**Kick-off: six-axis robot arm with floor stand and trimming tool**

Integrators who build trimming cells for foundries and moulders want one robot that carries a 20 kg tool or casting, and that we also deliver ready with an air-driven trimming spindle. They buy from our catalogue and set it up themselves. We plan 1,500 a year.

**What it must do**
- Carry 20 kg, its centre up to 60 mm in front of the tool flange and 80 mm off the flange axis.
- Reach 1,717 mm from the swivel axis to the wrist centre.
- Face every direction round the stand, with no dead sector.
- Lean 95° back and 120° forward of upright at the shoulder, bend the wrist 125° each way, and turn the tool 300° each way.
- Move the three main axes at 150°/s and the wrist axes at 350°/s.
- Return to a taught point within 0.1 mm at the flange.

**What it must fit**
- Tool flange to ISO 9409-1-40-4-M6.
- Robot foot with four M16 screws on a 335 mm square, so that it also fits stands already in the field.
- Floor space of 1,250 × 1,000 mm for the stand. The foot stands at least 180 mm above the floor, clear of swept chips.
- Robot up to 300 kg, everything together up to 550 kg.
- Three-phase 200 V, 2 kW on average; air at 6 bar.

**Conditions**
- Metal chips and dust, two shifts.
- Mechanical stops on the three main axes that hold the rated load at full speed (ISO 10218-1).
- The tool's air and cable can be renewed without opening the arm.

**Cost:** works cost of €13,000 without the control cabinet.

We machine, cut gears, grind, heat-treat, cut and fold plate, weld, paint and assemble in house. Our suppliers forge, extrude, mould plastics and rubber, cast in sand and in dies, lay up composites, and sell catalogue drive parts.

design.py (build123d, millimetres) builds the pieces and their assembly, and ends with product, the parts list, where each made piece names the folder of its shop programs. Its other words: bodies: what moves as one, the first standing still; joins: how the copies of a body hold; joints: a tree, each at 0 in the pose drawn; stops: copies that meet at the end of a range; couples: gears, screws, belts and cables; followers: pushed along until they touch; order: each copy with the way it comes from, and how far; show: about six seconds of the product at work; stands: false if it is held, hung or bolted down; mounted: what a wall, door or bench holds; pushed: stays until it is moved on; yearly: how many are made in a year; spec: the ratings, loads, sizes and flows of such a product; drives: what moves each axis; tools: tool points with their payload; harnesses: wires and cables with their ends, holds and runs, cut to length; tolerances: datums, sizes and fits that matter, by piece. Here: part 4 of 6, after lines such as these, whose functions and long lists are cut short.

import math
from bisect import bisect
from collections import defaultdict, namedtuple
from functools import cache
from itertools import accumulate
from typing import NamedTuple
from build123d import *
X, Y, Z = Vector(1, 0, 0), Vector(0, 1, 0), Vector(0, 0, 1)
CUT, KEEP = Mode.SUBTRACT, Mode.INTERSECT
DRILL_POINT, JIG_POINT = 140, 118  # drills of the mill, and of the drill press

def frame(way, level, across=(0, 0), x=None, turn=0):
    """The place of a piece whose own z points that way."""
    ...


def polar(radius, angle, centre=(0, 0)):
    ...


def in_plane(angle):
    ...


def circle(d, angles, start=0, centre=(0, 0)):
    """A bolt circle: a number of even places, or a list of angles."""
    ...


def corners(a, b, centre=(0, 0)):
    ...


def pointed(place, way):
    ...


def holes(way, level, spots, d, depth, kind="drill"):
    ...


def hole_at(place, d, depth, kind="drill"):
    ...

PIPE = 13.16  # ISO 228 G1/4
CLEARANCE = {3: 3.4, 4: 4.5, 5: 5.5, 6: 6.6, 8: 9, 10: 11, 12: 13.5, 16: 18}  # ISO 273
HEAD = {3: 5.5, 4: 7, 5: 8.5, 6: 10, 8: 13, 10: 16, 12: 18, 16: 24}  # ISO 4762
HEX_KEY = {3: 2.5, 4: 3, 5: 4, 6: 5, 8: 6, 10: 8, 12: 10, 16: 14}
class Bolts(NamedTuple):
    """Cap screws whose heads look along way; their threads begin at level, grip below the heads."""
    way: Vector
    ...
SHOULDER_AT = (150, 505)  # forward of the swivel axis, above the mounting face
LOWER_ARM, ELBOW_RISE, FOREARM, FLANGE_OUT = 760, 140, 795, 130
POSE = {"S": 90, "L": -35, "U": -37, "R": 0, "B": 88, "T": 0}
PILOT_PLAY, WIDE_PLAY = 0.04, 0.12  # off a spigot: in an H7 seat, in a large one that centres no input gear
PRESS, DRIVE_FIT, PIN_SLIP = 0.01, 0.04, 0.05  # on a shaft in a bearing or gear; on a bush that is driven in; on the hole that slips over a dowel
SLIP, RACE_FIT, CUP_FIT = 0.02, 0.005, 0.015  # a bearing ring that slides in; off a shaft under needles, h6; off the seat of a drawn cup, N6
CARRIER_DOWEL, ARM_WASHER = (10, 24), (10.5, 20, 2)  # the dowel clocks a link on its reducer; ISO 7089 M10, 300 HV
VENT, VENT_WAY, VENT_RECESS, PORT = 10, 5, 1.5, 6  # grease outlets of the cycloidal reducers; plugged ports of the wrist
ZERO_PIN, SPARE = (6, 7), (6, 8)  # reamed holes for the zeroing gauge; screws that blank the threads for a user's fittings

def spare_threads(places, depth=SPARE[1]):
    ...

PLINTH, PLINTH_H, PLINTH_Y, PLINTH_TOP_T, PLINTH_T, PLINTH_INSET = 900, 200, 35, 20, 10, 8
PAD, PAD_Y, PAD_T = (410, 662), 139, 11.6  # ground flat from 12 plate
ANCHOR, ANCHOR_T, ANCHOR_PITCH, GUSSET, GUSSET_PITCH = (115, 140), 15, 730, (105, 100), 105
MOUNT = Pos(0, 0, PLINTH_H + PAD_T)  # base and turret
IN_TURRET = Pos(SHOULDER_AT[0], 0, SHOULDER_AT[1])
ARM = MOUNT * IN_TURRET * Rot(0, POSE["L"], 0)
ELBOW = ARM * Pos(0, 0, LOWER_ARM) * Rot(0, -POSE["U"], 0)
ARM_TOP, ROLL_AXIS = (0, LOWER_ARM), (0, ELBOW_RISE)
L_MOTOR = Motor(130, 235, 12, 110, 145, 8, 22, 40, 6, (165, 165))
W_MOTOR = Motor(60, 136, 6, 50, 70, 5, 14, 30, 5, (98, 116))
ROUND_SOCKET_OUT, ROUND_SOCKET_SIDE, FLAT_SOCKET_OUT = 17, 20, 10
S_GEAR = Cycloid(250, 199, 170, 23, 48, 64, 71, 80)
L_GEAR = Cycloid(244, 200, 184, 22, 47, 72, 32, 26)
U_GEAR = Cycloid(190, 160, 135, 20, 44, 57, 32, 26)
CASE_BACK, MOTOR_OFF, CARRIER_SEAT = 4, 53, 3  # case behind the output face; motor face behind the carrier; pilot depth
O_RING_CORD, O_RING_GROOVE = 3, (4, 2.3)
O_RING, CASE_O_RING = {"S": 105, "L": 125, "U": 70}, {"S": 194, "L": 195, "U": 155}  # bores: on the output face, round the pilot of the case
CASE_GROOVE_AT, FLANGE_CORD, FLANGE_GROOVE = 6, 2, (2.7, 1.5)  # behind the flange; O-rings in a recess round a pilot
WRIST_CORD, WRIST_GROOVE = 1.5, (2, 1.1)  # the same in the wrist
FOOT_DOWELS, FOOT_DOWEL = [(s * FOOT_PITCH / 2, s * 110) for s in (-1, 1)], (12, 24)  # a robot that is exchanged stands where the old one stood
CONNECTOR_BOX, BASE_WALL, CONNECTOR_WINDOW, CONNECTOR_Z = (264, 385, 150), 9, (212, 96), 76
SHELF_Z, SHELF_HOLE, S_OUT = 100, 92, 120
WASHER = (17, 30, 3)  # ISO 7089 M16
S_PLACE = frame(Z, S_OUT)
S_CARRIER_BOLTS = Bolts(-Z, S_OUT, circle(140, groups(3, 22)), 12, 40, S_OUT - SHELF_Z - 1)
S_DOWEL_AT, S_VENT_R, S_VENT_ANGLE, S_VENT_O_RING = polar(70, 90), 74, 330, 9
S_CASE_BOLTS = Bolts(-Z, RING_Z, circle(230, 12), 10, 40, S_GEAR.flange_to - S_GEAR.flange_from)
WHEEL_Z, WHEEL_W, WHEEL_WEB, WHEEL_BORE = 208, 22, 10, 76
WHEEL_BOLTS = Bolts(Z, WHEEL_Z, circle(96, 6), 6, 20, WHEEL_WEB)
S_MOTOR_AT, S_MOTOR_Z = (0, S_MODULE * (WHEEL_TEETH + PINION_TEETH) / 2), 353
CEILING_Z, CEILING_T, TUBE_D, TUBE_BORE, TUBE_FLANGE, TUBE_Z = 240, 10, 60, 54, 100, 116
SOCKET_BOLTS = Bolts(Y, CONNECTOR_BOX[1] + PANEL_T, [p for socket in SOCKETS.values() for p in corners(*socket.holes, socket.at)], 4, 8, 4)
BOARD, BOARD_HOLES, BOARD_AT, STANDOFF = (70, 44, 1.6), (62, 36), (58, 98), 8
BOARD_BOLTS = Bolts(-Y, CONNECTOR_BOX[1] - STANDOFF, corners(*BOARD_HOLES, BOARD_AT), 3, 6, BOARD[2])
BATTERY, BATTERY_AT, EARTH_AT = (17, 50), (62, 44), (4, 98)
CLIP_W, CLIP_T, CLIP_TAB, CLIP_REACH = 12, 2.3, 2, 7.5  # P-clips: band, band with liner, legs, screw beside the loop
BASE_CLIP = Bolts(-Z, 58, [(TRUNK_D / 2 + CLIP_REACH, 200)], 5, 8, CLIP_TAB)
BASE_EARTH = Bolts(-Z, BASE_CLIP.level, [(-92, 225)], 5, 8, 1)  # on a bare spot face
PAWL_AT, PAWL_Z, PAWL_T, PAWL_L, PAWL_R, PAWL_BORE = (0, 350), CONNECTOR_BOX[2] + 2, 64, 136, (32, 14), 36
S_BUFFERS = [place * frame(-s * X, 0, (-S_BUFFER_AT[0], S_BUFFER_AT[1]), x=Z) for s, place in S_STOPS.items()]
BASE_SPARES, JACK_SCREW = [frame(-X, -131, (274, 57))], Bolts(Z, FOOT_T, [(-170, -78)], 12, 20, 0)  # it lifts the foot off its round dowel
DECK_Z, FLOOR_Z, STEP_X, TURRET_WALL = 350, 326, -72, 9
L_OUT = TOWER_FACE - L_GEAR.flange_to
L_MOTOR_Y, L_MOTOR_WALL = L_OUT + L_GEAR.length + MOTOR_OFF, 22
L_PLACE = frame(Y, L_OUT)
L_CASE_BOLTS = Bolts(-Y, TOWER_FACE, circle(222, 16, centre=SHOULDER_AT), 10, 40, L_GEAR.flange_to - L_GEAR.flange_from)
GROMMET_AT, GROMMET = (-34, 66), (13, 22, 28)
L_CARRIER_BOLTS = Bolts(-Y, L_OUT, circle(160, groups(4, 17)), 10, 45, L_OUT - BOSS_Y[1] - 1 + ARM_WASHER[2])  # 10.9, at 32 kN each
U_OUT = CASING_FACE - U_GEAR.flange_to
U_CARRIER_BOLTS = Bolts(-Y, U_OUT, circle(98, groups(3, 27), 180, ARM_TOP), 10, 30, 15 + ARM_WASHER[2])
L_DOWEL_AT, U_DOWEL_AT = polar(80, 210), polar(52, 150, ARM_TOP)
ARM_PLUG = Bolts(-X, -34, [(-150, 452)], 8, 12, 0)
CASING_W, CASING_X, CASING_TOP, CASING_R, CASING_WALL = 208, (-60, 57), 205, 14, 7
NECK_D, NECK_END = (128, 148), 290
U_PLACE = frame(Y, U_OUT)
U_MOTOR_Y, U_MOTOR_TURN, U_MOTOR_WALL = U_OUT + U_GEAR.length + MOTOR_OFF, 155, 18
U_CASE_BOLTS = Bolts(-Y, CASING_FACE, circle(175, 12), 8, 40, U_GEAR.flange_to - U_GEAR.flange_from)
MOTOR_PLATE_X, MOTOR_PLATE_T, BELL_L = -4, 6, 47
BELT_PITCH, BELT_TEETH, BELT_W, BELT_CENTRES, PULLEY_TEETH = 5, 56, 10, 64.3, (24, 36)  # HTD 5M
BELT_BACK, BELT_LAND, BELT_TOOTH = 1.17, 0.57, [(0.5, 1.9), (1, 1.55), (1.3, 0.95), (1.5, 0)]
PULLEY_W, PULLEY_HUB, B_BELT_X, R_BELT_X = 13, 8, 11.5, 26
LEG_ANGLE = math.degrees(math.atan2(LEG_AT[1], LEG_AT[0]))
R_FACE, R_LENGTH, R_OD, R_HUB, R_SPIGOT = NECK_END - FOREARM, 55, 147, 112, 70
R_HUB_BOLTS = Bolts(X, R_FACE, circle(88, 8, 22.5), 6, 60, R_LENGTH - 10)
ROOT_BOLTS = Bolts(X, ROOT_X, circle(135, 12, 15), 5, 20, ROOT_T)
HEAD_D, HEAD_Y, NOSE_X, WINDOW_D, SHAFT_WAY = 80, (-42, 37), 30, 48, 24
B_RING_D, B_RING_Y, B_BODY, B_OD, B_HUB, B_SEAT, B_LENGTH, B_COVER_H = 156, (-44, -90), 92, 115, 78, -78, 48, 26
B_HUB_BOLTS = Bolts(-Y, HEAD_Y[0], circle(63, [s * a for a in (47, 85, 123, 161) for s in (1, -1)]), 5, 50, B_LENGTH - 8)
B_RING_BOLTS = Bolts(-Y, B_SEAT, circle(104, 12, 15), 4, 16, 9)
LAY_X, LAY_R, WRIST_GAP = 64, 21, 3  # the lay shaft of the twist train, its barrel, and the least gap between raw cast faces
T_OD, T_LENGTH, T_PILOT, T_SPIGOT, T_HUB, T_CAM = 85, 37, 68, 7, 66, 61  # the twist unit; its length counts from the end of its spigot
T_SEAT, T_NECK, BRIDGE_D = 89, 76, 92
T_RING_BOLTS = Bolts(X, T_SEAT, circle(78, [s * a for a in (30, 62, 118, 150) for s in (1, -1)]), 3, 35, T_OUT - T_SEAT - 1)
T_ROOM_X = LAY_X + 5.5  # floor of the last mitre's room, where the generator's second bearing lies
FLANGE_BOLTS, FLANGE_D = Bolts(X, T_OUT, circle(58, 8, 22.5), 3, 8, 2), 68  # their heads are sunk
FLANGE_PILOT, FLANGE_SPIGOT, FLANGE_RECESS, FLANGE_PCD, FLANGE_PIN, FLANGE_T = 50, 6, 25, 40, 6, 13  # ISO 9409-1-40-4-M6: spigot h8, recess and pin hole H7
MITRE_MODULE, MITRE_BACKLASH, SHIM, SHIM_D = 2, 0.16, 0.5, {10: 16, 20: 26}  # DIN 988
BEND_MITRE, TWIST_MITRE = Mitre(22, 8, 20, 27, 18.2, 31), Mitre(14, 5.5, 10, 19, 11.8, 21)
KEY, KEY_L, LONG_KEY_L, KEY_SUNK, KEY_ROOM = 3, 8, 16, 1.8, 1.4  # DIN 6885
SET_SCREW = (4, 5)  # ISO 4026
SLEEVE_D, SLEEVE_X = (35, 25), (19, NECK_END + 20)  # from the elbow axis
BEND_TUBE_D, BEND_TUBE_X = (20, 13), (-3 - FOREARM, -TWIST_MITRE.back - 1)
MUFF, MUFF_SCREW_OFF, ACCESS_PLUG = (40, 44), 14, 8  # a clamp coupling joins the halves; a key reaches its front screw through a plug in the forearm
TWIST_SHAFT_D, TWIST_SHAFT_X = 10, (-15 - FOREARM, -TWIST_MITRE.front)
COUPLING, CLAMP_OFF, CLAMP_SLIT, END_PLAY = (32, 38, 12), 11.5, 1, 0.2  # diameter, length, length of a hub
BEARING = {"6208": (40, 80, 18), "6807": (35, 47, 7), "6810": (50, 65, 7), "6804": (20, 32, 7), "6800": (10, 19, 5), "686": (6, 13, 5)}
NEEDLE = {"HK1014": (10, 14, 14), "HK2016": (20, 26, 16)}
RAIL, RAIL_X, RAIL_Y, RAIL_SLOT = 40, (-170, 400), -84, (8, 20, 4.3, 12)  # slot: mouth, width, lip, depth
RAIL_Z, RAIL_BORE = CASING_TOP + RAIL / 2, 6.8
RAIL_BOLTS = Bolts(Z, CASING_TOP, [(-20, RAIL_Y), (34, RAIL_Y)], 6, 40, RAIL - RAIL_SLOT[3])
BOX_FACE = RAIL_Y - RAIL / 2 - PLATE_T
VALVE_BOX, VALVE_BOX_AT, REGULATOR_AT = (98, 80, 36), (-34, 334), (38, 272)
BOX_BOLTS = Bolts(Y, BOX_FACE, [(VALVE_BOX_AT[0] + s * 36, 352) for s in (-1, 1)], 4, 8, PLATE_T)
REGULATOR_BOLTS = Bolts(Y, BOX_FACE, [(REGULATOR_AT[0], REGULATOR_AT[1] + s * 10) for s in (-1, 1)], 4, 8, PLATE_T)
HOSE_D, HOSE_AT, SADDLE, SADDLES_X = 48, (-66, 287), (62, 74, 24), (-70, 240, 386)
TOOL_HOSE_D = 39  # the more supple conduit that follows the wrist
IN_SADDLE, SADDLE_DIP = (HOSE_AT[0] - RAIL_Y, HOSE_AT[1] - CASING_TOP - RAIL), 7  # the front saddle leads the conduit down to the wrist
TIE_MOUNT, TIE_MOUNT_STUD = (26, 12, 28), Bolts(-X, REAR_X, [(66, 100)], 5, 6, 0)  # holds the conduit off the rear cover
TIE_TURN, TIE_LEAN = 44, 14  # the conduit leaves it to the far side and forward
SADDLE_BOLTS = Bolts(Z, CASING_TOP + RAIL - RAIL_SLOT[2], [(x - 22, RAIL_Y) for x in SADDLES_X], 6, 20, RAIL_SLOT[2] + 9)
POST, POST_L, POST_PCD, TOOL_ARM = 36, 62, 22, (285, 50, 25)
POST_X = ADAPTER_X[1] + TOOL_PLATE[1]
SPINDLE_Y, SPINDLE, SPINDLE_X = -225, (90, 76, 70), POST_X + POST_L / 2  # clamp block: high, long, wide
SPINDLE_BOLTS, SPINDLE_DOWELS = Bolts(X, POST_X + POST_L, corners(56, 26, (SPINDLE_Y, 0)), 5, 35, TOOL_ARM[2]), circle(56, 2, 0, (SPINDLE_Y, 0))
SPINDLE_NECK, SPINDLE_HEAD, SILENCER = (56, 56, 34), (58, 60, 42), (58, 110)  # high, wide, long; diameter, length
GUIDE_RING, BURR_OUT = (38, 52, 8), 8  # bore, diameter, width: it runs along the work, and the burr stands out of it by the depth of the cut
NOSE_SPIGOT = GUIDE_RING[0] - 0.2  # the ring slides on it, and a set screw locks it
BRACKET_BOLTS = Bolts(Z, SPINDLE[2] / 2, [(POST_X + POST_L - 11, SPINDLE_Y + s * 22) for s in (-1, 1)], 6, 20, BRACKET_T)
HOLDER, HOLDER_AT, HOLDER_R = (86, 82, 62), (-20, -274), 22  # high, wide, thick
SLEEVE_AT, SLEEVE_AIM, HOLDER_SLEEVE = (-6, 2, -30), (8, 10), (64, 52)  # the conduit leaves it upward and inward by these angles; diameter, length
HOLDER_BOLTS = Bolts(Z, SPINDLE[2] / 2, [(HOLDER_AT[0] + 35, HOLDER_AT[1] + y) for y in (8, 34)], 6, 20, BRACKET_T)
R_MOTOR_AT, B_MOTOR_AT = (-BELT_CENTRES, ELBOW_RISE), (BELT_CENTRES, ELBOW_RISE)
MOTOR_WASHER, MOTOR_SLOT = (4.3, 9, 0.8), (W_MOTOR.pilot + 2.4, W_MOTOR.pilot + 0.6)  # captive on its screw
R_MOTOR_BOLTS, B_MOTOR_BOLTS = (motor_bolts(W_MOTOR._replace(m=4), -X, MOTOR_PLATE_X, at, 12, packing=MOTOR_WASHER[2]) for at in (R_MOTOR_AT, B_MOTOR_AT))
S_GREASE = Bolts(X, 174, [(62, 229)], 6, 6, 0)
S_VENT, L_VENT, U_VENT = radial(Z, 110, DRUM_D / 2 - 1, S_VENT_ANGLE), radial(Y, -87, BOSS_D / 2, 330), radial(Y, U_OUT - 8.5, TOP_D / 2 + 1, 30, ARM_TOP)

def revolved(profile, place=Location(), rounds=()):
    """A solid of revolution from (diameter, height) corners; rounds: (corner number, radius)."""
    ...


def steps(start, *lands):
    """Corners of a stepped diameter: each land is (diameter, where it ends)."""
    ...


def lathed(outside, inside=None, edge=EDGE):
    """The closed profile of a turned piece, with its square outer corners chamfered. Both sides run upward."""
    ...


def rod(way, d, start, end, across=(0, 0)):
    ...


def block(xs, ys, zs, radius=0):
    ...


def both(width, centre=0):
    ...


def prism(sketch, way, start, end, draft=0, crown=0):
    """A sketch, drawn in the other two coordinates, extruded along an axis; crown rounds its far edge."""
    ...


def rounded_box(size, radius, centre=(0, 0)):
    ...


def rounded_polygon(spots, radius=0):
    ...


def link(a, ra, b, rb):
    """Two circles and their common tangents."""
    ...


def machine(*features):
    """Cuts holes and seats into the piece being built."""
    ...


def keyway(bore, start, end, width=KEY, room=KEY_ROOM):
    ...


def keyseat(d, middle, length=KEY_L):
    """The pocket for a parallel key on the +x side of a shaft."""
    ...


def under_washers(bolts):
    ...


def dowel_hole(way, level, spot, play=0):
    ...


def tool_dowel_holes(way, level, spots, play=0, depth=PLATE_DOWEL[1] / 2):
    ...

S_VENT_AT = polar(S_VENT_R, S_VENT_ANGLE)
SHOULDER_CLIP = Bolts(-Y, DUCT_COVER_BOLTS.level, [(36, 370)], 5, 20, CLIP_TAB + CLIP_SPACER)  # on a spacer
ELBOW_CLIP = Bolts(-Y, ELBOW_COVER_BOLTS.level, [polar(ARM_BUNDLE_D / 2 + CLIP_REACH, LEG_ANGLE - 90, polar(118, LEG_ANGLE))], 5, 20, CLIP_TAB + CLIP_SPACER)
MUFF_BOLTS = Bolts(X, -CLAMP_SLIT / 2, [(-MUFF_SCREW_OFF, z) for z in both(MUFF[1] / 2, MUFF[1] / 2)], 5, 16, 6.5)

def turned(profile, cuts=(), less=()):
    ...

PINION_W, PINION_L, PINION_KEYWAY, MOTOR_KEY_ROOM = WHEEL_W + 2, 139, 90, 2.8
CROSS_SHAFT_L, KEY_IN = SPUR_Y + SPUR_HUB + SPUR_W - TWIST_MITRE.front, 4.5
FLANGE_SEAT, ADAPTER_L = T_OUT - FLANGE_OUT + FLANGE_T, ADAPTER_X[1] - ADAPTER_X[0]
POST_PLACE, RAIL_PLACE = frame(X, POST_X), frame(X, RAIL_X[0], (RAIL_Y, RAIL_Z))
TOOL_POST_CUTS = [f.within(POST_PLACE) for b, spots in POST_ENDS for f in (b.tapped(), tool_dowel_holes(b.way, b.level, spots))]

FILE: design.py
POST_SPARE = frame(-Y, 1 - POST / 2, (0, POST_L / 2))
TOOL_POST_CUTS += [hole_at(POST_SPARE * Pos(0, 0, 1), 22, 1, "flat"), *(thread._replace(tip=DRILL_POINT) for thread in spare_threads([POST_SPARE]))]
RAIL_CUTS = [holes(Z, CASING_TOP + RAIL, RAIL_BOLTS.spots, 11, 6).within(RAIL_PLACE), RAIL_BOLTS.clear(20).within(RAIL_PLACE)]


def make_tool_post():
    with BuildPart() as post:
        with BuildSketch():
            Rectangle(POST, POST)
        extrude(amount=POST_L)
        machine(*TOOL_POST_CUTS)
    return post.part


def rail_section():
    """Corners of a 40 x 40 profile with four slots of 8."""
    (mouth, width, lip, depth), half = RAIL_SLOT, RAIL / 2
    flank = [(half - 2, half), (mouth / 2, half), (mouth / 2, half - lip), (width / 2, half - lip), (width / 2, half - lip - 2.2), (4.5, half - depth)]
    side = [complex(x, y) for x, y in flank + [(-x, y) for x, y in flank[::-1]]]
    return [((p * 1j ** k).real, (p * 1j ** k).imag) for k in range(4) for p in side]


def make_hose_rail():
    with BuildPart() as rail:
        with BuildSketch():
            Polygon(*rail_section(), align=None)
            Circle(RAIL_BORE / 2, mode=CUT)
        extrude(amount=RAIL_X[1] - RAIL_X[0])
        machine(*RAIL_CUTS)
    return rail.part


def make_battery_board():
    with BuildPart() as board:
        with BuildSketch():
            Rectangle(*BOARD[:2])
            with Locations(corners(*BOARD_HOLES)):
                Circle(1.6, mode=CUT)
        extrude(amount=BOARD[2])
    return board.part


# ---------------------------------------------------------------- bought motors and reducers
def rotor_profile(motor, gap=0):
    """Encoder disc, brake disc, rear journal, magnet drum and front journal."""
    back, d, g = -motor.length, motor.shaft + gap / 5, gap / 5
    lands = [(0.45 * motor.side + 2 * gap, back + 12 + g), (d, 0.72 * back - g), (0.62 * motor.side + 2 * gap, 0.68 * back + g), (d, 0.52 * back - g),
             (0.54 * motor.side + 2 * gap, -motor.flange - 8 + g), (d, motor.reach)]
    return steps(back + 9 - g, *[(round(d, 2), round(z, 1)) for d, z in lands])


def motor_sockets(motor):
    """Mouth and way out of the power socket and of the encoder socket."""
    if motor.side > 100:
        return [(Vector(motor.side / 2 + ROUND_SOCKET_OUT, s * ROUND_SOCKET_SIDE, 18 - z), Z) for s, z in zip((-1, 1), motor.sockets)]
    return [(Vector(motor.side / 2 + FLAT_SOCKET_OUT, 0, -z), X) for z in motor.sockets]


@cache
def make_motor(motor):
    side, brake_end = motor.side, -round(0.9 * motor.length if motor.side < 100 else 0.85 * motor.length)
    notch = side - motor.pcd / math.sqrt(2) + HEAD[motor.m] + 4
    with BuildPart() as case:
        add(prism(rounded_box((side, side), side / 12), Z, -motor.flange, 0))
        with BuildSketch(Plane.XY.offset(brake_end)) as frame_section:
            Rectangle(side, side)
            with Locations(corners(side, side)):
                RectangleRounded(notch, notch, notch / 5, mode=CUT)
            chamfer(frame_section.vertices().filter_by(lambda v: max(abs(v.X), abs(v.Y)) > side / 2 - 0.1), side / 30)
        extrude(amount=-brake_end - motor.flange)
        add(revolved([(0, -motor.length), (0.74 * side, -motor.length), (0.8 * side, brake_end), (0, brake_end)], rounds=[(1, side / 16)]))
        add(revolved(lathed(steps(-1, (motor.pilot - PILOT_PLAY, 3 if side < 100 else 5)))))
        for mouth, way in motor_sockets(motor):
            if way.Z:
                add(block((side / 2 - 4, mouth.X + 13), both(26, mouth.Y), (mouth.Z - 32, mouth.Z - 8), 4))
                add(rod(Z, 23, mouth.Z - 10, mouth.Z, (mouth.X, mouth.Y)))
            else:
                add(block((side / 2 - 4, mouth.X), both(18), both(12, mouth.Z)))
        with Locations(circle(motor.pcd, 4, 45)):
            Hole(CLEARANCE[motor.m] / 2, motor.flange + 1)
        add(revolved(lathed(rotor_profile(motor, 0.5), edge=0)), mode=CUT)
    return case.part


def shaft_thread(motor):
    return [holes(Z, motor.reach, [(0, 0)], 6, 18, "tap")] if motor.side >= 100 else []


@cache
def make_rotor(motor):
    with BuildPart() as rotor:
        add(revolved(lathed(rotor_profile(motor))))
        add(keyway(motor.shaft, 9, motor.reach - 1.5, motor.key, 2))
        machine(*shaft_thread(motor))
    return rotor.part


U_IN_ARM = Pos(0, 0, LOWER_ARM) * U_PLACE
CYCLOIDS = {"S": (S_GEAR, S_CASE_BOLTS.clear().within(S_PLACE), S_CARRIER_BOLTS.tapped().within(S_PLACE)),
            "L": (L_GEAR, L_CASE_BOLTS.clear().within(IN_TURRET * L_PLACE), L_CARRIER_BOLTS.tapped().within(L_PLACE)),
            "U": (U_GEAR, U_CASE_BOLTS.clear().within(U_PLACE), U_CARRIER_BOLTS.tapped().within(U_IN_ARM))}
CARRIER_HOLES = {"S": [dowel_hole(-Z, S_OUT, S_DOWEL_AT).within(S_PLACE), holes(-Z, S_OUT, [S_VENT_AT], VENT_WAY, S_GEAR.length, "flat").within(S_PLACE)],
                 "L": [dowel_hole(-Y, L_OUT, L_DOWEL_AT).within(L_PLACE)], "U": [dowel_hole(-Y, U_OUT, U_DOWEL_AT).within(U_IN_ARM)]}


def make_cycloid_case(axis):
    gear, flange_holes, _ = CYCLOIDS[axis]
    bore, pilot, groove = gear.carrier + 0.2, gear.pilot - PILOT_PLAY, both(O_RING_GROOVE[0], gear.flange_to + CASE_GROOVE_AT)
    return turned(lathed(steps(CASE_BACK, (gear.pilot, gear.flange_from), (gear.od, gear.flange_to), (pilot, groove[0]), (gear.pilot - 2 * O_RING_GROOVE[1], groove[1]), (pilot, gear.length)),
                         steps(CASE_BACK, (bore, gear.flange_from + 1.9), (bore + 8, gear.flange_to - 1.9), (bore, gear.length))), [flange_holes])


def make_cycloid_carrier(axis):
    """The carrier with its lobed discs and the three spur gears on their cranks."""
    gear, _, threads = CYCLOIDS[axis]
    spur, (wide, deep), d = (gear.carrier - gear.sun) / 2 - 3, O_RING_GROOVE, gear.carrier - WIDE_PLAY
    bore = steps(0, (SWIVEL_SEAL[1], SWIVEL_SEAL[2]), (gear.bore, 39.9), (gear.bore + 8.2, 50.1), (gear.bore, gear.length)) if axis == "S" else steps(0, (gear.bore, gear.length))
    with BuildPart() as carrier:
        add(revolved(lathed(steps(0, (d, gear.flange_from + 2), (d + 8, gear.flange_to - 2), (d, gear.length)), bore)))
        for crank in circle(gear.sun + spur + 0.4, 3, -30):
            add(revolved(lathed(steps(-2, (16, 1), (spur, 8), (14, 10))), frame(Z, gear.length, crank)))
        add(revolved(lathed(steps(0, (O_RING[axis] + O_RING_CORD + wide, deep)), steps(0, (O_RING[axis] + O_RING_CORD - wide, deep)), 0)), mode=CUT)
        machine(threads, *CARRIER_HOLES[axis])
    return carrier.part


SWIVEL_SEAL, INPUT_WEB = (TUBE_D, 80, 8), 15
SWIVEL_INPUT_THREADS = [WHEEL_BOLTS.tapped(11).within(S_PLACE)]


def make_swivel_input():
    top, journal = WHEEL_Z - S_OUT, S_GEAR.bore - 0.1
    return turned(lathed(steps(30, (journal, 40), (journal + 8, 50), (journal, S_GEAR.length + 0.1), (S_GEAR.sun, top - 13), (112, top), (WHEEL_BORE - PILOT_PLAY, top + 6)),
                         steps(30, (TUBE_D + 2, top + 6))), SWIVEL_INPUT_THREADS)


@cache
def make_input_gear():
    """Origin: the end of the motor's shaft."""
    return turned(lathed(steps(-INPUT_WEB, (L_GEAR.sun, -2), (38, 32)), steps(-INPUT_WEB, (CLEARANCE[6], 0), (L_MOTOR.shaft, 32))),
                  less=[keyway(L_MOTOR.shaft, 0, 33, L_MOTOR.key, MOTOR_KEY_ROOM)])


R_PLACE, B_PLACE, T_PLACE = frame(X, R_FACE, x=Z), frame(-Y, HEAD_Y[0], x=-X), frame(X, T_SEAT - T_SPIGOT)
R_RING_THREADS, T_HUB_THREADS = [ROOT_BOLTS.tapped().within(R_PLACE)], [FLANGE_BOLTS.tapped().within(T_PLACE)]
R_WEB, B_WEB = R_LENGTH - 3, B_LENGTH - 2  # where the fixed hub ends; the output's web has holes for a driver


def make_roll_hub():
    return turned(lathed(steps(-5, (R_SPIGOT - PILOT_PLAY, 0), (R_HUB, 20), (R_HUB + 8, 34), (R_HUB, R_WEB)), steps(-5, (44.1, 10), (76.4, 26), (44.1, R_WEB))),
                  [f.within(R_PLACE) for f in (R_HUB_BOLTS.clear(), R_HUB_BOLTS.spot_faces(10, 11))])


def make_roll_ring():
    return turned(lathed(steps(2, (R_OD - WIDE_PLAY, R_LENGTH)), steps(2, (R_HUB + 0.2, 19.9), (R_HUB + 8.2, 34.1), (R_HUB + 0.2, R_WEB + 0.2), (44.1, R_LENGTH))),
                  [*R_RING_THREADS, R_HUB_BOLTS.spot_faces(11, 11).within(R_PLACE)])


def make_roll_generator():
    seat = SLEEVE_X[1] - NECK_END
    return turned(lathed(steps(-4, (44, 10.1), (76, 25.9), (44, R_LENGTH)), steps(-4, (SLEEVE_D[0] - 2 * PRESS, seat), (30, R_LENGTH))), less=[keyway(SLEEVE_D[0], -5, seat)])


def make_bend_hub():
    return turned(lathed(steps(-4, (WINDOW_D + 1 - PILOT_PLAY, 0), (B_HUB, 18), (B_HUB + 6, 28), (B_HUB, B_WEB)), steps(-4, (20.1, 10), (52.4, 30), (20.1, B_WEB))),
                  [f.within(B_PLACE) for f in (B_HUB_BOLTS.clear(), B_HUB_BOLTS.spot_faces(10, 9.5))])


def make_bend_ring():
    seat, end = HEAD_Y[0] - B_SEAT, B_WEB + 3
    return turned(lathed(steps(3, (B_BODY - PILOT_PLAY, seat), (B_OD, seat + B_RING_BOLTS.grip), (B_BODY - 4, end)),
                         steps(3, (B_HUB + 0.2, 17.9), (B_HUB + 6.2, 28.1), (B_HUB + 0.2, B_WEB + 0.2), (20.1, end))),
                  [B_RING_BOLTS.clear().within(B_PLACE), B_HUB_BOLTS.spot_faces(10, 9.5).within(Rot(0, POSE["B"], 0) * B_PLACE)])


def make_bend_generator():
    tip = BEND_MITRE.front + HEAD_Y[0]
    return turned(lathed(steps(tip, (BEND_MITRE.bore + PRESS, BEND_MITRE.back + HEAD_Y[0]), (25, -4.1), (20, 10.1), (52, 29.9), (20, B_WEB + 3))),
                  less=[keyseat(BEND_MITRE.bore, tip + KEY_IN)])


def make_twist_ring():
    end = T_SPIGOT + T_RING_BOLTS.grip
    return turned(lathed(steps(0, (T_PILOT - PILOT_PLAY, T_SPIGOT), (T_OD, end)), steps(0, (T_CAM + 2.2, 19), (T_HUB + 0.2, 23), (T_HUB + 5.2, 31), (T_HUB + 0.2, end)), 0.3),
                  [T_RING_BOLTS.clear().within(T_PLACE)])


def make_twist_hub():
    """The short cup on the inner ring of the crossed roller bearing; the generator's outer journal runs in it."""
    floor = T_LENGTH - FLANGE_SEAT - 0.2
    return turned(lathed(steps(3.5, (T_CAM + 2, 19.1), (T_HUB, 23.1), (T_HUB + 5, 30.9), (T_HUB, T_LENGTH)),
                         [*steps(3.5, (T_CAM + 0.2, 18), (8.05, 27)), (0, 27), (0, floor), *steps(floor, (FLANGE_PILOT, T_LENGTH))], 0.3), T_HUB_THREADS)


def make_twist_generator():
    end, bearing_face, tip, shoulder = (x - T_PLACE.position.X for x in (T_ROOM_X - BEARING["686"][2], T_ROOM_X + END_PLAY, LAY_X + TWIST_MITRE.front, LAY_X + TWIST_MITRE.back))
    return turned(lathed(steps(end, (BEARING["686"][0] - PRESS, bearing_face), (7.5, tip), (TWIST_SHAFT_D + PRESS, shoulder), (TWIST_MITRE.hub + 2, shoulder + 1), (T_CAM, 11), (8, 26.8)), edge=0.3),
                  less=[keyseat(TWIST_SHAFT_D, tip + KEY_IN)])


# ---------------------------------------------------------------- bought drive parts
def set_screw_hole(d, bore, z):
    return [holes(X, d / 2, [(0, z)], SET_SCREW[0], (d - bore) / 2 + 0.5, "tap")]


def pulley_hub(bore):
    return set_screw_hole(bore + 14, bore, PULLEY_HUB / 2)


@cache
def make_pulley(teeth, bore):
    radius, driven = teeth * BELT_PITCH / math.tau - BELT_LAND, teeth == PULLEY_TEETH[1]
    with BuildPart() as pulley:
        with BuildSketch(Plane.XY.offset(PULLEY_HUB)):
            Circle(radius)
            with PolarLocations(radius, teeth):
                SlotOverall(4.3, 3.2, mode=CUT)
        extrude(amount=PULLEY_W)
        add(rod(Z, bore + 14, 0, PULLEY_HUB))
        if driven:
            add([rod(Z, round(2 * radius + 5), z, z + 1) for z in (PULLEY_HUB, PULLEY_HUB + PULLEY_W - 1)])
        add(keyway(bore, -1, 30) if driven else keyway(bore, -1, 30, W_MOTOR.key, 2.3), mode=CUT)
        Hole((bore + SLIP * driven) / 2)
        machine(*pulley_hub(bore))
    return pulley.part


@cache
def make_belt():
    """Round the large pulley at the origin and the small one on +x."""
    small, large = (n * BELT_PITCH / math.tau for n in PULLEY_TEETH)
    lean = math.asin((large - small) / BELT_CENTRES)
    wrap, run, normal = large * (math.pi / 2 + lean), BELT_CENTRES * math.cos(lean), 90 - math.degrees(lean)

    def along(s, out):
        if s < wrap:
            return polar(large + out, 180 - math.degrees(s / large))
        if s < wrap + run:
            return polar(s - wrap, normal - 90, polar(large + out, normal))
        return polar(small + out, normal - math.degrees((s - wrap - run) / small), (BELT_CENTRES, 0))

    tooth = [(-u, depth) for u, depth in BELT_TOOTH[::-1]] + BELT_TOOTH
    upper = [along(k * BELT_PITCH + u, -BELT_LAND - depth) for k in range(BELT_TEETH // 2 + 1) for u, depth in tooth if 0 < k * BELT_PITCH + u < BELT_TEETH * BELT_PITCH / 2]
    with BuildPart() as belt:
        with BuildSketch():
            add(link((0, 0), large + BELT_BACK, (BELT_CENTRES, 0), small + BELT_BACK))
            Polygon(*[(x, -y) for x, y in upper], *upper[::-1], align=None, mode=CUT)
        extrude(amount=BELT_W / 2, both=True)
    return belt.part


CLAMP_BOLTS = [Bolts(X, -CLAMP_SLIT / 2, [(-CLAMP_OFF, z)], 4, 12, 5.5) for z in both(COUPLING[1] - COUPLING[2], COUPLING[1] / 2)]
COUPLING_THREADS = [bolts.tapped(12) for bolts in CLAMP_BOLTS]


def make_coupling():
    """Two slit hubs and the bellows between them; the motor's hub has a keyway."""
    d, length, hub = COUPLING
    folds = [(d - 2 - 6 * (k % 2 == 0), hub + 2 * k + 2) for k in range((length - 2 * hub) // 2)]
    slits = [block(both(CLAMP_SLIT), (0, -d), (z, z + hub)) for z in (0, length - hub)]
    return turned(lathed(steps(0, (d, hub), *folds, (d, length)), steps(0, (W_MOTOR.shaft, hub), (21, length - hub), (TWIST_SHAFT_D - RACE_FIT, length))),
                  [*COUPLING_THREADS, *(cut for bolts in CLAMP_BOLTS for cut in (bolts.clear(), bolts.spot_faces(12, 7.5)))], [*slits, keyway(W_MOTOR.shaft, -1, hub, W_MOTOR.key, 2.3)])


MUFF_THREADS = [MUFF_BOLTS.tapped(16)]


def make_tube_muff():
    """It is slit along one side, and across between its screws, so that each end clamps by itself; the rear end has a keyway."""
    d, length = MUFF
    slits = [block(both(CLAMP_SLIT), (0, -d), (0, length)), block(both(2 * d), (0, -d), both(CLAMP_SLIT, length / 2))]
    return turned(lathed(steps(0, MUFF), steps(0, (BEND_TUBE_D[0], length))), [*MUFF_THREADS, MUFF_BOLTS.clear(), MUFF_BOLTS.spot_faces(14, 9)], [*slits, keyway(BEND_TUBE_D[0], -1, length / 2)])


def bush(bore, d, length, edge=0):
    return turned(lathed(steps(0, (d, length)), steps(0, (bore, length)) if bore else None, edge))


def make_shim(bore, thickness):
    return bush(bore + 0.1, SHIM_D[bore], thickness)


@cache
def make_inner_ring(size):
    bore, d, width = BEARING[size]
    track = bore + 0.32 * (d - bore)
    return turned(lathed(steps(0, (track, 0.3 * width), (bore + 0.66 * (d - bore), 0.7 * width), (track, width)), steps(0, (bore, width)), 0.2))  # with its balls


@cache
def make_outer_ring(size):
    bore, d, width = BEARING[size]
    track, shield = bore + 0.68 * (d - bore), bore + 0.32 * (d - bore) + 0.1
    return turned(lathed(steps(0, (d, width)), steps(0, (track, 0.3), (shield, 0.3 * width - 0.05), (track, 0.7 * width + 0.05), (shield, width - 0.3), (track, width)), 0.2))


@cache
def make_needle_bearing(size):
    bore, d, width = NEEDLE[size]
    return bush(bore + 0.03, d, width, 0.3)  # F8 under the needles, once the cup is pressed in


@cache
def make_key(length):
    with BuildPart() as key:
        with BuildSketch(Plane.YZ):
            SlotOverall(length, KEY, rotation=90)
        extrude(amount=KEY)
    return key.part


# ---------------------------------------------------------------- bought fasteners, seals and fittings
@cache
def make_screw(m, length):
    with BuildPart() as screw:
        add(revolved([(0, -length), (0.8 * m, -length), (m, 0.1 * m - length), (m, 0), (HEAD[m], 0), (HEAD[m], 0.9 * m), (HEAD[m] - 0.2 * m, m), (0, m)]))
        with BuildSketch(Plane.XY.offset(m)):
            RegularPolygon(HEX_KEY[m] / 2, 6, major_radius=False)
        extrude(amount=-0.55 * m, mode=CUT)
    return screw.part


@cache
def make_set_screw(m, length):
    with BuildPart() as screw:
        add(revolved(lathed(steps(-length, (m, 0)), edge=m / 10)))
        with BuildSketch():
            RegularPolygon(m / 4, 6, major_radius=False)
        extrude(amount=-0.4 * length, mode=CUT)
    return screw.part


def make_motor_screw():
    """Origin: under its washer."""
    with BuildPart() as screw:
        add(bush(0, *MOTOR_WASHER[1:]))
        with Locations((0, 0, MOTOR_WASHER[2])):
            add(make_screw(R_MOTOR_BOLTS.m, R_MOTOR_BOLTS.length))
    return screw.part


def make_buffer(buffer):
    return turned(lathed(steps(-buffer.stud, (buffer.m, 0), (buffer.d, buffer.high)), edge=1))


def hexagon_fitting(m, length, flats, high, top=None, cuts=()):
    with BuildPart() as fitting:
        with BuildSketch():
            RegularPolygon(flats / 2, 6, major_radius=False)
        extrude(amount=high)
        add(rod(Z, m, -length, 0))
        if top:
            add(revolved(top))
        machine(*cuts)
    return fitting.part


STANDOFF_THREADS = [holes(Z, STANDOFF, [(0, 0)], 3, 5.5, "tap")]


def make_grease_nipple():
    return hexagon_fitting(6, S_GREASE.length, 7, 3, [(0, 3), (5, 3), (4.5, 6), (6.5, 7.5), (6.5, 8.5), (3.5, 10.5), (0, 10.5)])


def make_arm_plug():
    return hexagon_fitting(ARM_PLUG.m, ARM_PLUG.length, 17, 12, [(0, 0), (24, 0), (24, 2), (0, 2)])


def make_levelling_screw():
    """With its washer and lock nut."""
    return hexagon_fitting(16, ANCHOR_T, 24, 16, lathed(steps(0, WASHER[1:], (16, 50 - ANCHOR_T)), edge=1))


def make_standoff():
    return hexagon_fitting(3, 4, 5.5, STANDOFF, cuts=STANDOFF_THREADS)


def make_eye_bolt():
    with BuildPart() as bolt:  # DIN 580 M12
        add(revolved([(0, -20), (12, -20), (12, 0), (30, 0), (30, 4), (18, 10), (0, 10)]))
        with Locations(Pos(0, 0, 28) * Rot(90, 0, 90)):
            Torus(21, 6)
    return bolt.part


def make_o_ring(bore, cord):
    with BuildPart() as ring:
        Torus((bore + cord) / 2, cord / 2)
    return ring.part


def make_lip_seal(bore, d, width):
    """Its open side, toward the grease, looks along z."""
    section = [(0.1, 0), (1, 0), (1, 1), (0.8, 1), (0.8, 0.25), (0.35, 0.25), (0.35, 0.9), (0.1, 0.9), (0, 0.7)]
    return turned([(bore + out * (d - bore), up * width) for out, up in section])


def make_grommet():
    bore, d, lip = GROMMET
    return turned(lathed(steps(-TURRET_WALL - 2, (lip - 3, -TURRET_WALL), (d, 0), (lip, 3)), steps(-TURRET_WALL - 2, (bore, 3))))


@cache
def make_clip(d):
    """A P-clip round a bundle that runs along y; origin: the screw hole on the face below."""
    with BuildPart() as clip:
        with BuildSketch(Plane.XZ):
            with Locations((-d / 2 - CLIP_REACH, 0)):
                Rectangle(d / 2 + CLIP_REACH + 6, CLIP_TAB, align=Align.MIN)
            with Locations((-d / 2 - CLIP_REACH, d / 2 + CLIP_T + 0.1)):
                Circle(d / 2 + CLIP_T)
                Circle(d / 2, mode=CUT)
        extrude(amount=CLIP_W / 2, both=True)
        add(rod(Z, CLEARANCE[5], -1, CLIP_TAB + 1), mode=CUT)
    return clip.part


SOCKET_INSERT = 18  # behind the flange


def make_socket(size):
    long, wide = size.cut
    with BuildPart() as socket:
        add(prism(rounded_box([s + 10 for s in size.holes], 4), Z, 0, SOCKET_BOLTS.grip))
        add(prism(rounded_box((long + 8, wide + 6), 5), Z, 0, 28))
        add(prism(rounded_box(size.cut, 3), Z, 12, 29), mode=CUT)
        add(prism(rounded_box((long - 1, wide - 1), 2), Z, -SOCKET_INSERT, 0))
        add([rod(Y, 7, -24, 24, (x, 18)) for x in both(long - 24)])  # pins for the locking levers
        with Locations(corners(*size.holes)):
            Hole(CLEARANCE[SOCKET_BOLTS.m] / 2)
    return socket.part


SLOT_NUT = (20, 12, 6)
SLOT_NUT_THREADS = [holes(Z, 0, [(0, 0)], 6, SLOT_NUT[2], "tap")]
BOX_PLACE, REGULATOR_PLACE = frame(-Y, BOX_FACE, VALVE_BOX_AT), frame(-Y, BOX_FACE, REGULATOR_AT)
SPINDLE_PLACE = Pos(POST_X + POST_L - SPINDLE[0] / 2, SPINDLE_Y, 0)
BOX_THREADS, REGULATOR_THREADS = [BOX_BOLTS.tapped().within(BOX_PLACE)], [REGULATOR_BOLTS.tapped().within(REGULATOR_PLACE)]
SPINDLE_AXIS, NECK_Y = (SPINDLE_X - SPINDLE_PLACE.position.X, 0), SPINDLE_Y - SPINDLE[1] / 2
EXHAUST_PLACE, NOSE_PLACE = frame(Y, NECK_Y + SPINDLE[1], (SPINDLE_X, 0)), frame(-Y, NECK_Y - SPINDLE_NECK[2], (SPINDLE_X, 0))
TOOL_PORTS = {"motor": frame(-X, SPINDLE_X - SPINDLE_NECK[0] / 2, (NECK_Y - 21, -10)),
              **{name: frame(-X, SPINDLE_X - SPINDLE_HEAD[0] / 2, (NOSE_PLACE.position.Y - 27, z)) for name, z in (("compliance", -12), ("blower", 12))}}
SPINDLE_THREADS = [f.within(SPINDLE_PLACE) for f in (SPINDLE_BOLTS.tapped(), BRACKET_BOLTS.tapped(), hole_at(TOOL_PORTS["motor"], PIPE, 10, "tap"),
                                                    *(hole_at(place, 16, 16, "tap") for place in (EXHAUST_PLACE, NOSE_PLACE)))]
GLANDS, GLAND_L, GLAND_Z = [(-1, 16, 12), (1, 27, PIPE), (1, 3, PIPE)], 22, 17  # side of the box, height on it, thread: the cable, air to the motor, air to the blower
BOX_THREADS += [holes(side * X, side * VALVE_BOX[0] / 2, [(high, GLAND_Z)], m, 10, "tap") for side, high, m in GLANDS]
BOX_LID_SCREW, BOX_KNOB = Bolts(Z, VALVE_BOX[2], [(0, 34)], 3, 6, 0), frame(Y, VALVE_BOX[1] / 2, (-40, 20))
BOX_THREADS += [BOX_LID_SCREW.tapped(), hole_at(BOX_KNOB, 6, 8, "tap")]
REGULATOR, FITTING_L = 40, 22
REGULATOR_IN, REGULATOR_OUT = frame(X, REGULATOR / 2, (0, 24)), frame(-X, -REGULATOR / 2, (0, 12))
REGULATOR_THREADS += [hole_at(port, PIPE, 10, "tap") for port in (REGULATOR_IN, REGULATOR_OUT)]
STEM_ELBOW, STEM = (26, 34), (10, 12)  # its two legs; its stem is pushed so deep into the inlet under the valve box
BOX_INLET = hole_at(REGULATOR_PLACE * REGULATOR_OUT * frame(-X, STEM_ELBOW[1] - STEM[1], (0, STEM_ELBOW[0])), STEM[0], STEM[1] + 1, "flat").within(BOX_PLACE)
NOSE_THREADS = [hole_at(TOOL_PORTS[name], PIPE, 10, "tap").within(NOSE_PLACE) for name in ("compliance", "blower")]
HOLDER_PLACE = frame(Z, HOLDER_BOLTS.level, HOLDER_AT)
IN_SLEEVE = Pos(SLEEVE_AT) * Rot(-SLEEVE_AIM[1], -SLEEVE_AIM[0], 0)
HOLDER_THREADS = [HOLDER_BOLTS.tapped().within(HOLDER_PLACE)]


def make_diamond_pin():
    """Two lands locate across x; along x, toward the round dowel, the head has room."""
    d, length = FOOT_DOWEL
    with BuildPart() as pin:
        add(bush(0, d, length, 1))
        with BuildSketch(Plane.XY.offset(length / 2 - 1)):
            Circle(d)
            Polygon((0.36 * d, 0), (0, 0.6 * d), (-0.36 * d, 0), (0, -0.6 * d), align=None, mode=CUT)
        extrude(amount=length, mode=CUT)
    return pin.part


def make_slot_nut():
    with BuildPart() as nut:
        add(block(both(SLOT_NUT[0]), both(SLOT_NUT[1]), (-SLOT_NUT[2], 0)))
        machine(*SLOT_NUT_THREADS)
    return nut.part


def make_rail_cap():
    with BuildPart() as cap:
        add(prism(rounded_box((RAIL, RAIL), 3), Z, 0, -4, crown=1))
        add(revolved(lathed(steps(-1, (RAIL_BORE + 1.5 * DRIVE_FIT, 10)))))
    return cap.part


def make_hose_saddle(bore, dip=0):
    """Origin: on the rail's top slot, under the ring."""
    (wide, high, long), centre = SADDLE, IN_SADDLE
    with BuildPart() as saddle:
        add(prism(rounded_box((wide, high), 8, (centre[0], high / 2)), X, -long / 2, long / 2))
        add(block((-32, 0), both(22), (0, 9)))
        add(rod(X, bore, -long, long).moved(Pos(0, *centre) * Rot(0, dip, 0)), mode=CUT)
        with Locations((-22, 0, 9)):
            Hole(CLEARANCE[SADDLE_BOLTS.m] / 2, 10)
    return saddle.part


TIE_SEAT = Pos(0, 0, TIE_MOUNT[2]) * Rot(0, -TIE_LEAN, 0)


def make_tie_mount():
    long, wide, high = TIE_MOUNT
    with BuildPart() as mount:
        add(rod(Z, wide - 2, 0, high - 8))
        add(block(both(long), both(wide), (-12, 0), 1).moved(TIE_SEAT))
        add(block(both(long - 10), both(2 * wide), (-7, -3)).moved(TIE_SEAT), mode=CUT)
        add(rod(Z, TIE_MOUNT_STUD.m, -TIE_MOUNT_STUD.length, 0))
    return mount.part

def make_valve_box():
    long, high, deep = VALVE_BOX
    with BuildPart() as box:
        add(block(both(long), both(high), (0, deep), 2))
        add(prism(rounded_box((long + 2, high + 2), 2) - rounded_box((long - 1, high - 1), 2), Z, deep - 5, deep - 4.4), mode=CUT)  # seam of the lid
        add(prism(rounded_polygon([(4 - high / 2, deep - 3), (-high / 2 - 30, deep - 3), (-high / 2 - 30, deep - 10), (4 - high / 2, deep - 20)], 2), X, 36, 38))  # guard beside the regulator
        machine(*BOX_THREADS, BOX_INLET)
    return box.part


def make_override_knob():
    return turned(lathed(steps(-6, (6, 0), (12, 12)), edge=1))


@cache
def make_gland():
    return hexagon_fitting(12, 8, 19, 6, [(0, 6), (15, 6), (15, 9), (19, 9), (19, GLAND_L - 5), (11, GLAND_L), (0, GLAND_L)])


@cache
def make_air_fitting():
    return hexagon_fitting(PIPE, 8, 19, 7, [(0, 7), (18, 7), (18, FITTING_L - 3), (15, FITTING_L - 3), (15, FITTING_L - 1.5), (19, FITTING_L - 1.5), (19, FITTING_L), (0, FITTING_L)])


def make_stem_elbow():
    out, up = STEM_ELBOW
    with BuildPart() as elbow:
        add(hexagon_fitting(PIPE, 8, 17, 7, [(0, 7), (16, 7), (16, out + 6), (12, out + 8), (0, out + 8)]))
        add(revolved(lathed(steps(0, (14, up - STEM[1] - 4), (STEM[0], up))), frame(X, 0, (0, out))))
    return elbow.part


def make_hose_holder():
    """Its sleeve grips the end of the conduit; the hoses turn in it, and leave it downward."""
    high, wide, thick = HOLDER
    with BuildPart() as holder:
        add(block(both(high), both(wide), (-thick, -0.5), HOLDER_R))
        add(block((high / 2 - 26, high / 2 + 2), (-2, wide / 2 + 3), (-24, 0), 3))
        add(revolved([(0, 0), *steps(0, HOLDER_SLEEVE), (0, HOLDER_SLEEVE[1])], IN_SLEEVE, [(1, 20), (2, 5)]))
        add(rod(Z, TOOL_HOSE_D, 0, high).moved(IN_SLEEVE), mode=CUT)
        add(block((-26, high), (8 - wide / 2, 12), (8 - thick, -22), 8), mode=CUT)
        machine(*HOLDER_THREADS)
    return holder.part


def make_regulator():
    with BuildPart() as regulator:
        add(block(both(REGULATOR), both(REGULATOR), (0, REGULATOR), 3))
        add(revolved(lathed(steps(16, (22, 24), (27, 48)), edge=2), frame(Y, 0, (0, REGULATOR / 2))))
        add(rod(Z, 12, 30, REGULATOR + 2))
        machine(*REGULATOR_THREADS)
    return regulator.part


def make_gauge():
    return turned([(0, 0), (26, 0), (34, 4), (34, 16), (31, 16), (31, 15), (0, 15)])


def make_spindle():
    """An air-driven trimming spindle in its finned clamp block; its cutter points to -y."""
    high, long, wide = SPINDLE
    with BuildPart() as spindle:
        add(block(both(high), both(long), both(wide), 3))
        add([block((-high / 2 - 1, high / 2 - 22), both(5, y), (s * (wide / 2 - 5), s * wide)) for y in range(-24, 25, 16) for s in (-1, 1)], mode=CUT)
        add(prism(rounded_box(SPINDLE_NECK, 6, SPINDLE_AXIS), Y, -long / 2, -long / 2 - SPINDLE_NECK[2], crown=1))
        machine(*SPINDLE_THREADS, tool_dowel_holes(X, SPINDLE_BOLTS.level, SPINDLE_DOWELS).within(SPINDLE_PLACE))
    return spindle.part


def make_spindle_nose():
    """The guide ring sits on its spigot, in which the collet lies sunk."""
    long, (bore, _, wide) = SPINDLE_HEAD[2], GUIDE_RING
    with BuildPart() as nose:
        add(prism(rounded_box(SPINDLE_HEAD, 7), Z, 0, long, crown=3))
        add(revolved(lathed(steps(-12, (16, 1), (NOSE_SPIGOT, long + wide - 1)))))
        add(rod(Z, bore - 6, long - 6, long + wide), mode=CUT)
        add(revolved(lathed(steps(long - 7, (18, long + wide - 3), (6, long + wide + BURR_OUT)), edge=1)))
        machine(*NOSE_THREADS)
    return nose.part


def make_silencer():
    with BuildPart() as silencer:
        add(revolved(lathed(steps(0, SILENCER), edge=5)))
        add(rod(Z, 16, -12, 0))
    return silencer.part


# ---------------------------------------------------------------- assembly: where each copy lies, what it moves with, how it goes in
PLACES, BODIES, JOINS, BENCHES = defaultdict(list), defaultdict(list, base=[]), [], []


def triple(v):
    return [round(c, 4) for c in v]


def copy_of(piece, link_name, place, on=None, join="press"):
    PLACES[piece].append(place)
    name = f"{piece}-{len(PLACES[piece])}"
    BODIES[link_name].append(name)
    JOINS.extend([name, other, join] for other in ([on] if isinstance(on, str) else on or []))
    return name


def put(place, way, travel, *names):
    return {"put": list(names), "from": triple(pointed(place, way)), "travel": travel}


def fit(piece, link_name, place, way=Z, travel=60, on=None, join="press"):
    """One copy, which comes in along its own axis."""
    return put(place, way, travel, copy_of(piece, link_name, place, on, join))


def led_in(piece, link_name, place, moves, on=None):
    """One copy that comes in by several straight moves."""
    return {"put": [copy_of(piece, link_name, place, on)], "path": [triple(pointed(place, move)) for move in moves]}


def screw_in(bolts, place, link_name):
    piece = f"Screw M{bolts.m}x{bolts.length}"
    return put(place, bolts.way, bolts.length + 5, *[copy_of(piece, link_name, place * Location(Plane(p, z_dir=bolts.way))) for p in bolts.at(bolts.grip)])


def bench(name, place, way, travel, *work):
    """A group that is built aside, and the step that brings it."""
    BENCHES.append({"group": name, "steps": list(work)})
    return put(place, way, travel, "@" + name)


def bearing(size, place, inner, outer, way=Z, travel=40):
    """inner, outer: the link of that ring, and the copy that it is pressed to."""
    return put(place, way, travel, *[copy_of(f"Bearing {size} {ring} ring", name, place, on) for ring, (name, on) in (("inner", inner), ("outer", outer))])


def key_in(link_name, place, d, seat, shaft, way=1):
    z, length = seat
    return led_in("Parallel key" if length == KEY_L else "Long key", link_name, place * Pos(d / 2 - KEY_SUNK, 0, z), [X * (KEY_SUNK + 0.5), Z * way * 20], shaft)


def shim_on(link_name, place, bore, z, way):
    return fit(f"Shim {bore}", link_name, place * Pos(0, 0, z), way, 30)


def greased(bolts, place, link_name):
    return fit("Grease nipple", link_name, place * frame(bolts.way, bolts.level, bolts.spots[0]), travel=15)


def screwed_at(piece, link_name, link_place, places, travel=20):
    return [fit(piece, link_name, link_place * place, travel=travel) for place in places]


def carrier_dowel(link_name, place, way, level, spot, carrier):
    return fit("Carrier dowel", link_name, place * frame(way, level, spot) * Pos(0, 0, -CARRIER_DOWEL[1] / 2), Z, 20, carrier)


def arm_screws(bolts, travel):
    return [put(ARM, bolts.way, travel, *[copy_of("Washer M10", "lower arm", ARM * Location(Plane(p, z_dir=bolts.way))) for p in bolts.at(under_washers(bolts).grip)]),
            screw_in(bolts, ARM, "lower arm")]


BLANKING_SCREW = f"Screw M{SPARE[0]}x{SPARE[1]}"


def o_ring(axis, link_name, place):
    return fit(f"O-ring {O_RING[axis]}x{O_RING_CORD}", link_name, place * Pos(0, 0, O_RING_GROOVE[1] / 2), -Z, 10)


def case_o_ring(axis, link_name, place):
    """It is stretched over the pilot into its groove."""
    return {"put": [copy_of(f"O-ring {CASE_O_RING[axis]}x{O_RING_CORD}", link_name, place * Pos(0, 0, CYCLOIDS[axis][0].flange_to + CASE_GROOVE_AT))], "in_place": "opened"}


def flange_o_ring(pilot, link_name, place):
    """place: on the joint face, with z into the recess."""
    return fit(f"O-ring {pilot}x{FLANGE_CORD}", link_name, place * Pos(0, 0, FLANGE_GROOVE[1] / 2), -Z, 180)


def wrist_o_ring(seat, link_name, link_place):
    return fit(f"O-ring {seat.d}x{WRIST_CORD}", link_name, link_place * frame(seat.way, seat.level) * Pos(0, 0, WRIST_GROOVE[1] / 2), Z, 20)


def clip_place(bolts, link_place, toward):
    """A P-clip on its screw, with the loop toward that side."""
    return link_place * Location(Plane(bolts.at(bolts.grip - CLIP_TAB)[0], x_dir=-toward, z_dir=bolts.way))


def plinth_steps():
    middle, half = Pos(0, PLINTH_Y, 0), PLINTH / 2 - PLINTH_INSET
    work = [fit("Plinth top", "base", Pos(0, 0, PLINTH_H - PLINTH_TOP_T)), fit("Plinth pad", "base", Pos(0, 0, PLINTH_H), on="Plinth top-1", join="weld")]
    work += [fit("Plinth side", "base", middle * Rot(0, 0, 90 * k) * frame(X, half - PLINTH_T, (-half, 0)), on="Plinth top-1", join="weld") for k in range(4)]
    JOINS.extend([f"Plinth side-{k + 1}", f"Plinth side-{(k + 1) % 4 + 1}", "weld"] for k in range(4))
    for side, turn in (("Plinth side-1", 0), ("Plinth side-3", 180)):
        for y in both(ANCHOR_PITCH):
            at = middle * Rot(0, 0, turn) * Pos(half, y, 0)
            work.append(foot := fit("Anchor foot", "base", at, X, on=side, join="weld"))
            work += [fit("Anchor gusset", "base", at * frame(-Y, v + PLINTH_T / 2, (0, ANCHOR_T)), X, 130, [side, *foot["put"]], "weld") for v in both(GUSSET_PITCH)]
    toward = Vector(FOOT_DOWELS[1]).normalized()
    return [*work, *(fit(piece, "base", MOUNT * frame(Z, -PAD_T, at, x=toward), Z, 30, "Plinth pad-1") for piece, at in zip(("Foot dowel", "Diamond pin"), FOOT_DOWELS))]


BASE_CLIP_PLACE = clip_place(BASE_CLIP, MOUNT, -X)
SHOULDER_CLIP_PLACE, ELBOW_CLIP_PLACE = clip_place(SHOULDER_CLIP, MOUNT, in_plane(133)), clip_place(ELBOW_CLIP, ELBOW, in_plane(LEG_ANGLE + 90))
BOARD_PLACE = MOUNT * frame(-Y, BOARD_BOLTS.level, BOARD_AT)
BATTERY_PLACE = MOUNT * frame(X, BATTERY_AT[0] - BATTERY[1] / 2, (CONNECTOR_BOX[1] - BATTERY[0] / 2 - CLIP_T - 0.1, BATTERY_AT[1]))
MOTOR_PLACE = {"S": MOUNT * frame(-Z, S_MOTOR_Z, S_MOTOR_AT, x=-Y), "L": MOUNT * frame(-Y, L_MOTOR_Y, SHOULDER_AT, x=-Z), "U": ELBOW * frame(-Y, U_MOTOR_Y, x=in_plane(U_MOTOR_TURN)),
               "R": ELBOW * frame(X, MOTOR_PLATE_X, R_MOTOR_AT, x=-Z), "B": ELBOW * frame(X, MOTOR_PLATE_X, B_MOTOR_AT, x=-Z), "T": ELBOW * frame(X, MOTOR_PLATE_X - BELL_L, ROLL_AXIS, x=-Z)}


def base_steps():
    pawl = MOUNT * frame(Z, PAWL_Z, PAWL_AT)
    return [fit("Base", "base", MOUNT), *screwed_at("Swivel buffer", "base", MOUNT, S_BUFFERS), fit("Stop pawl", "pawl", pawl), fit("Pawl pin", "base", pawl, Z, 70, "Base-1"),
            *screwed_at("Grease plug", "base", MOUNT, [S_VENT]), *screwed_at(BLANKING_SCREW, "base", MOUNT, BASE_SPARES), screw_in(JACK_SCREW, MOUNT, "base"), screw_in(BASE_EARTH, MOUNT, "base"),
            flange_o_ring(S_VENT_O_RING, "base", MOUNT * frame(-Z, S_OUT, S_VENT_AT))]
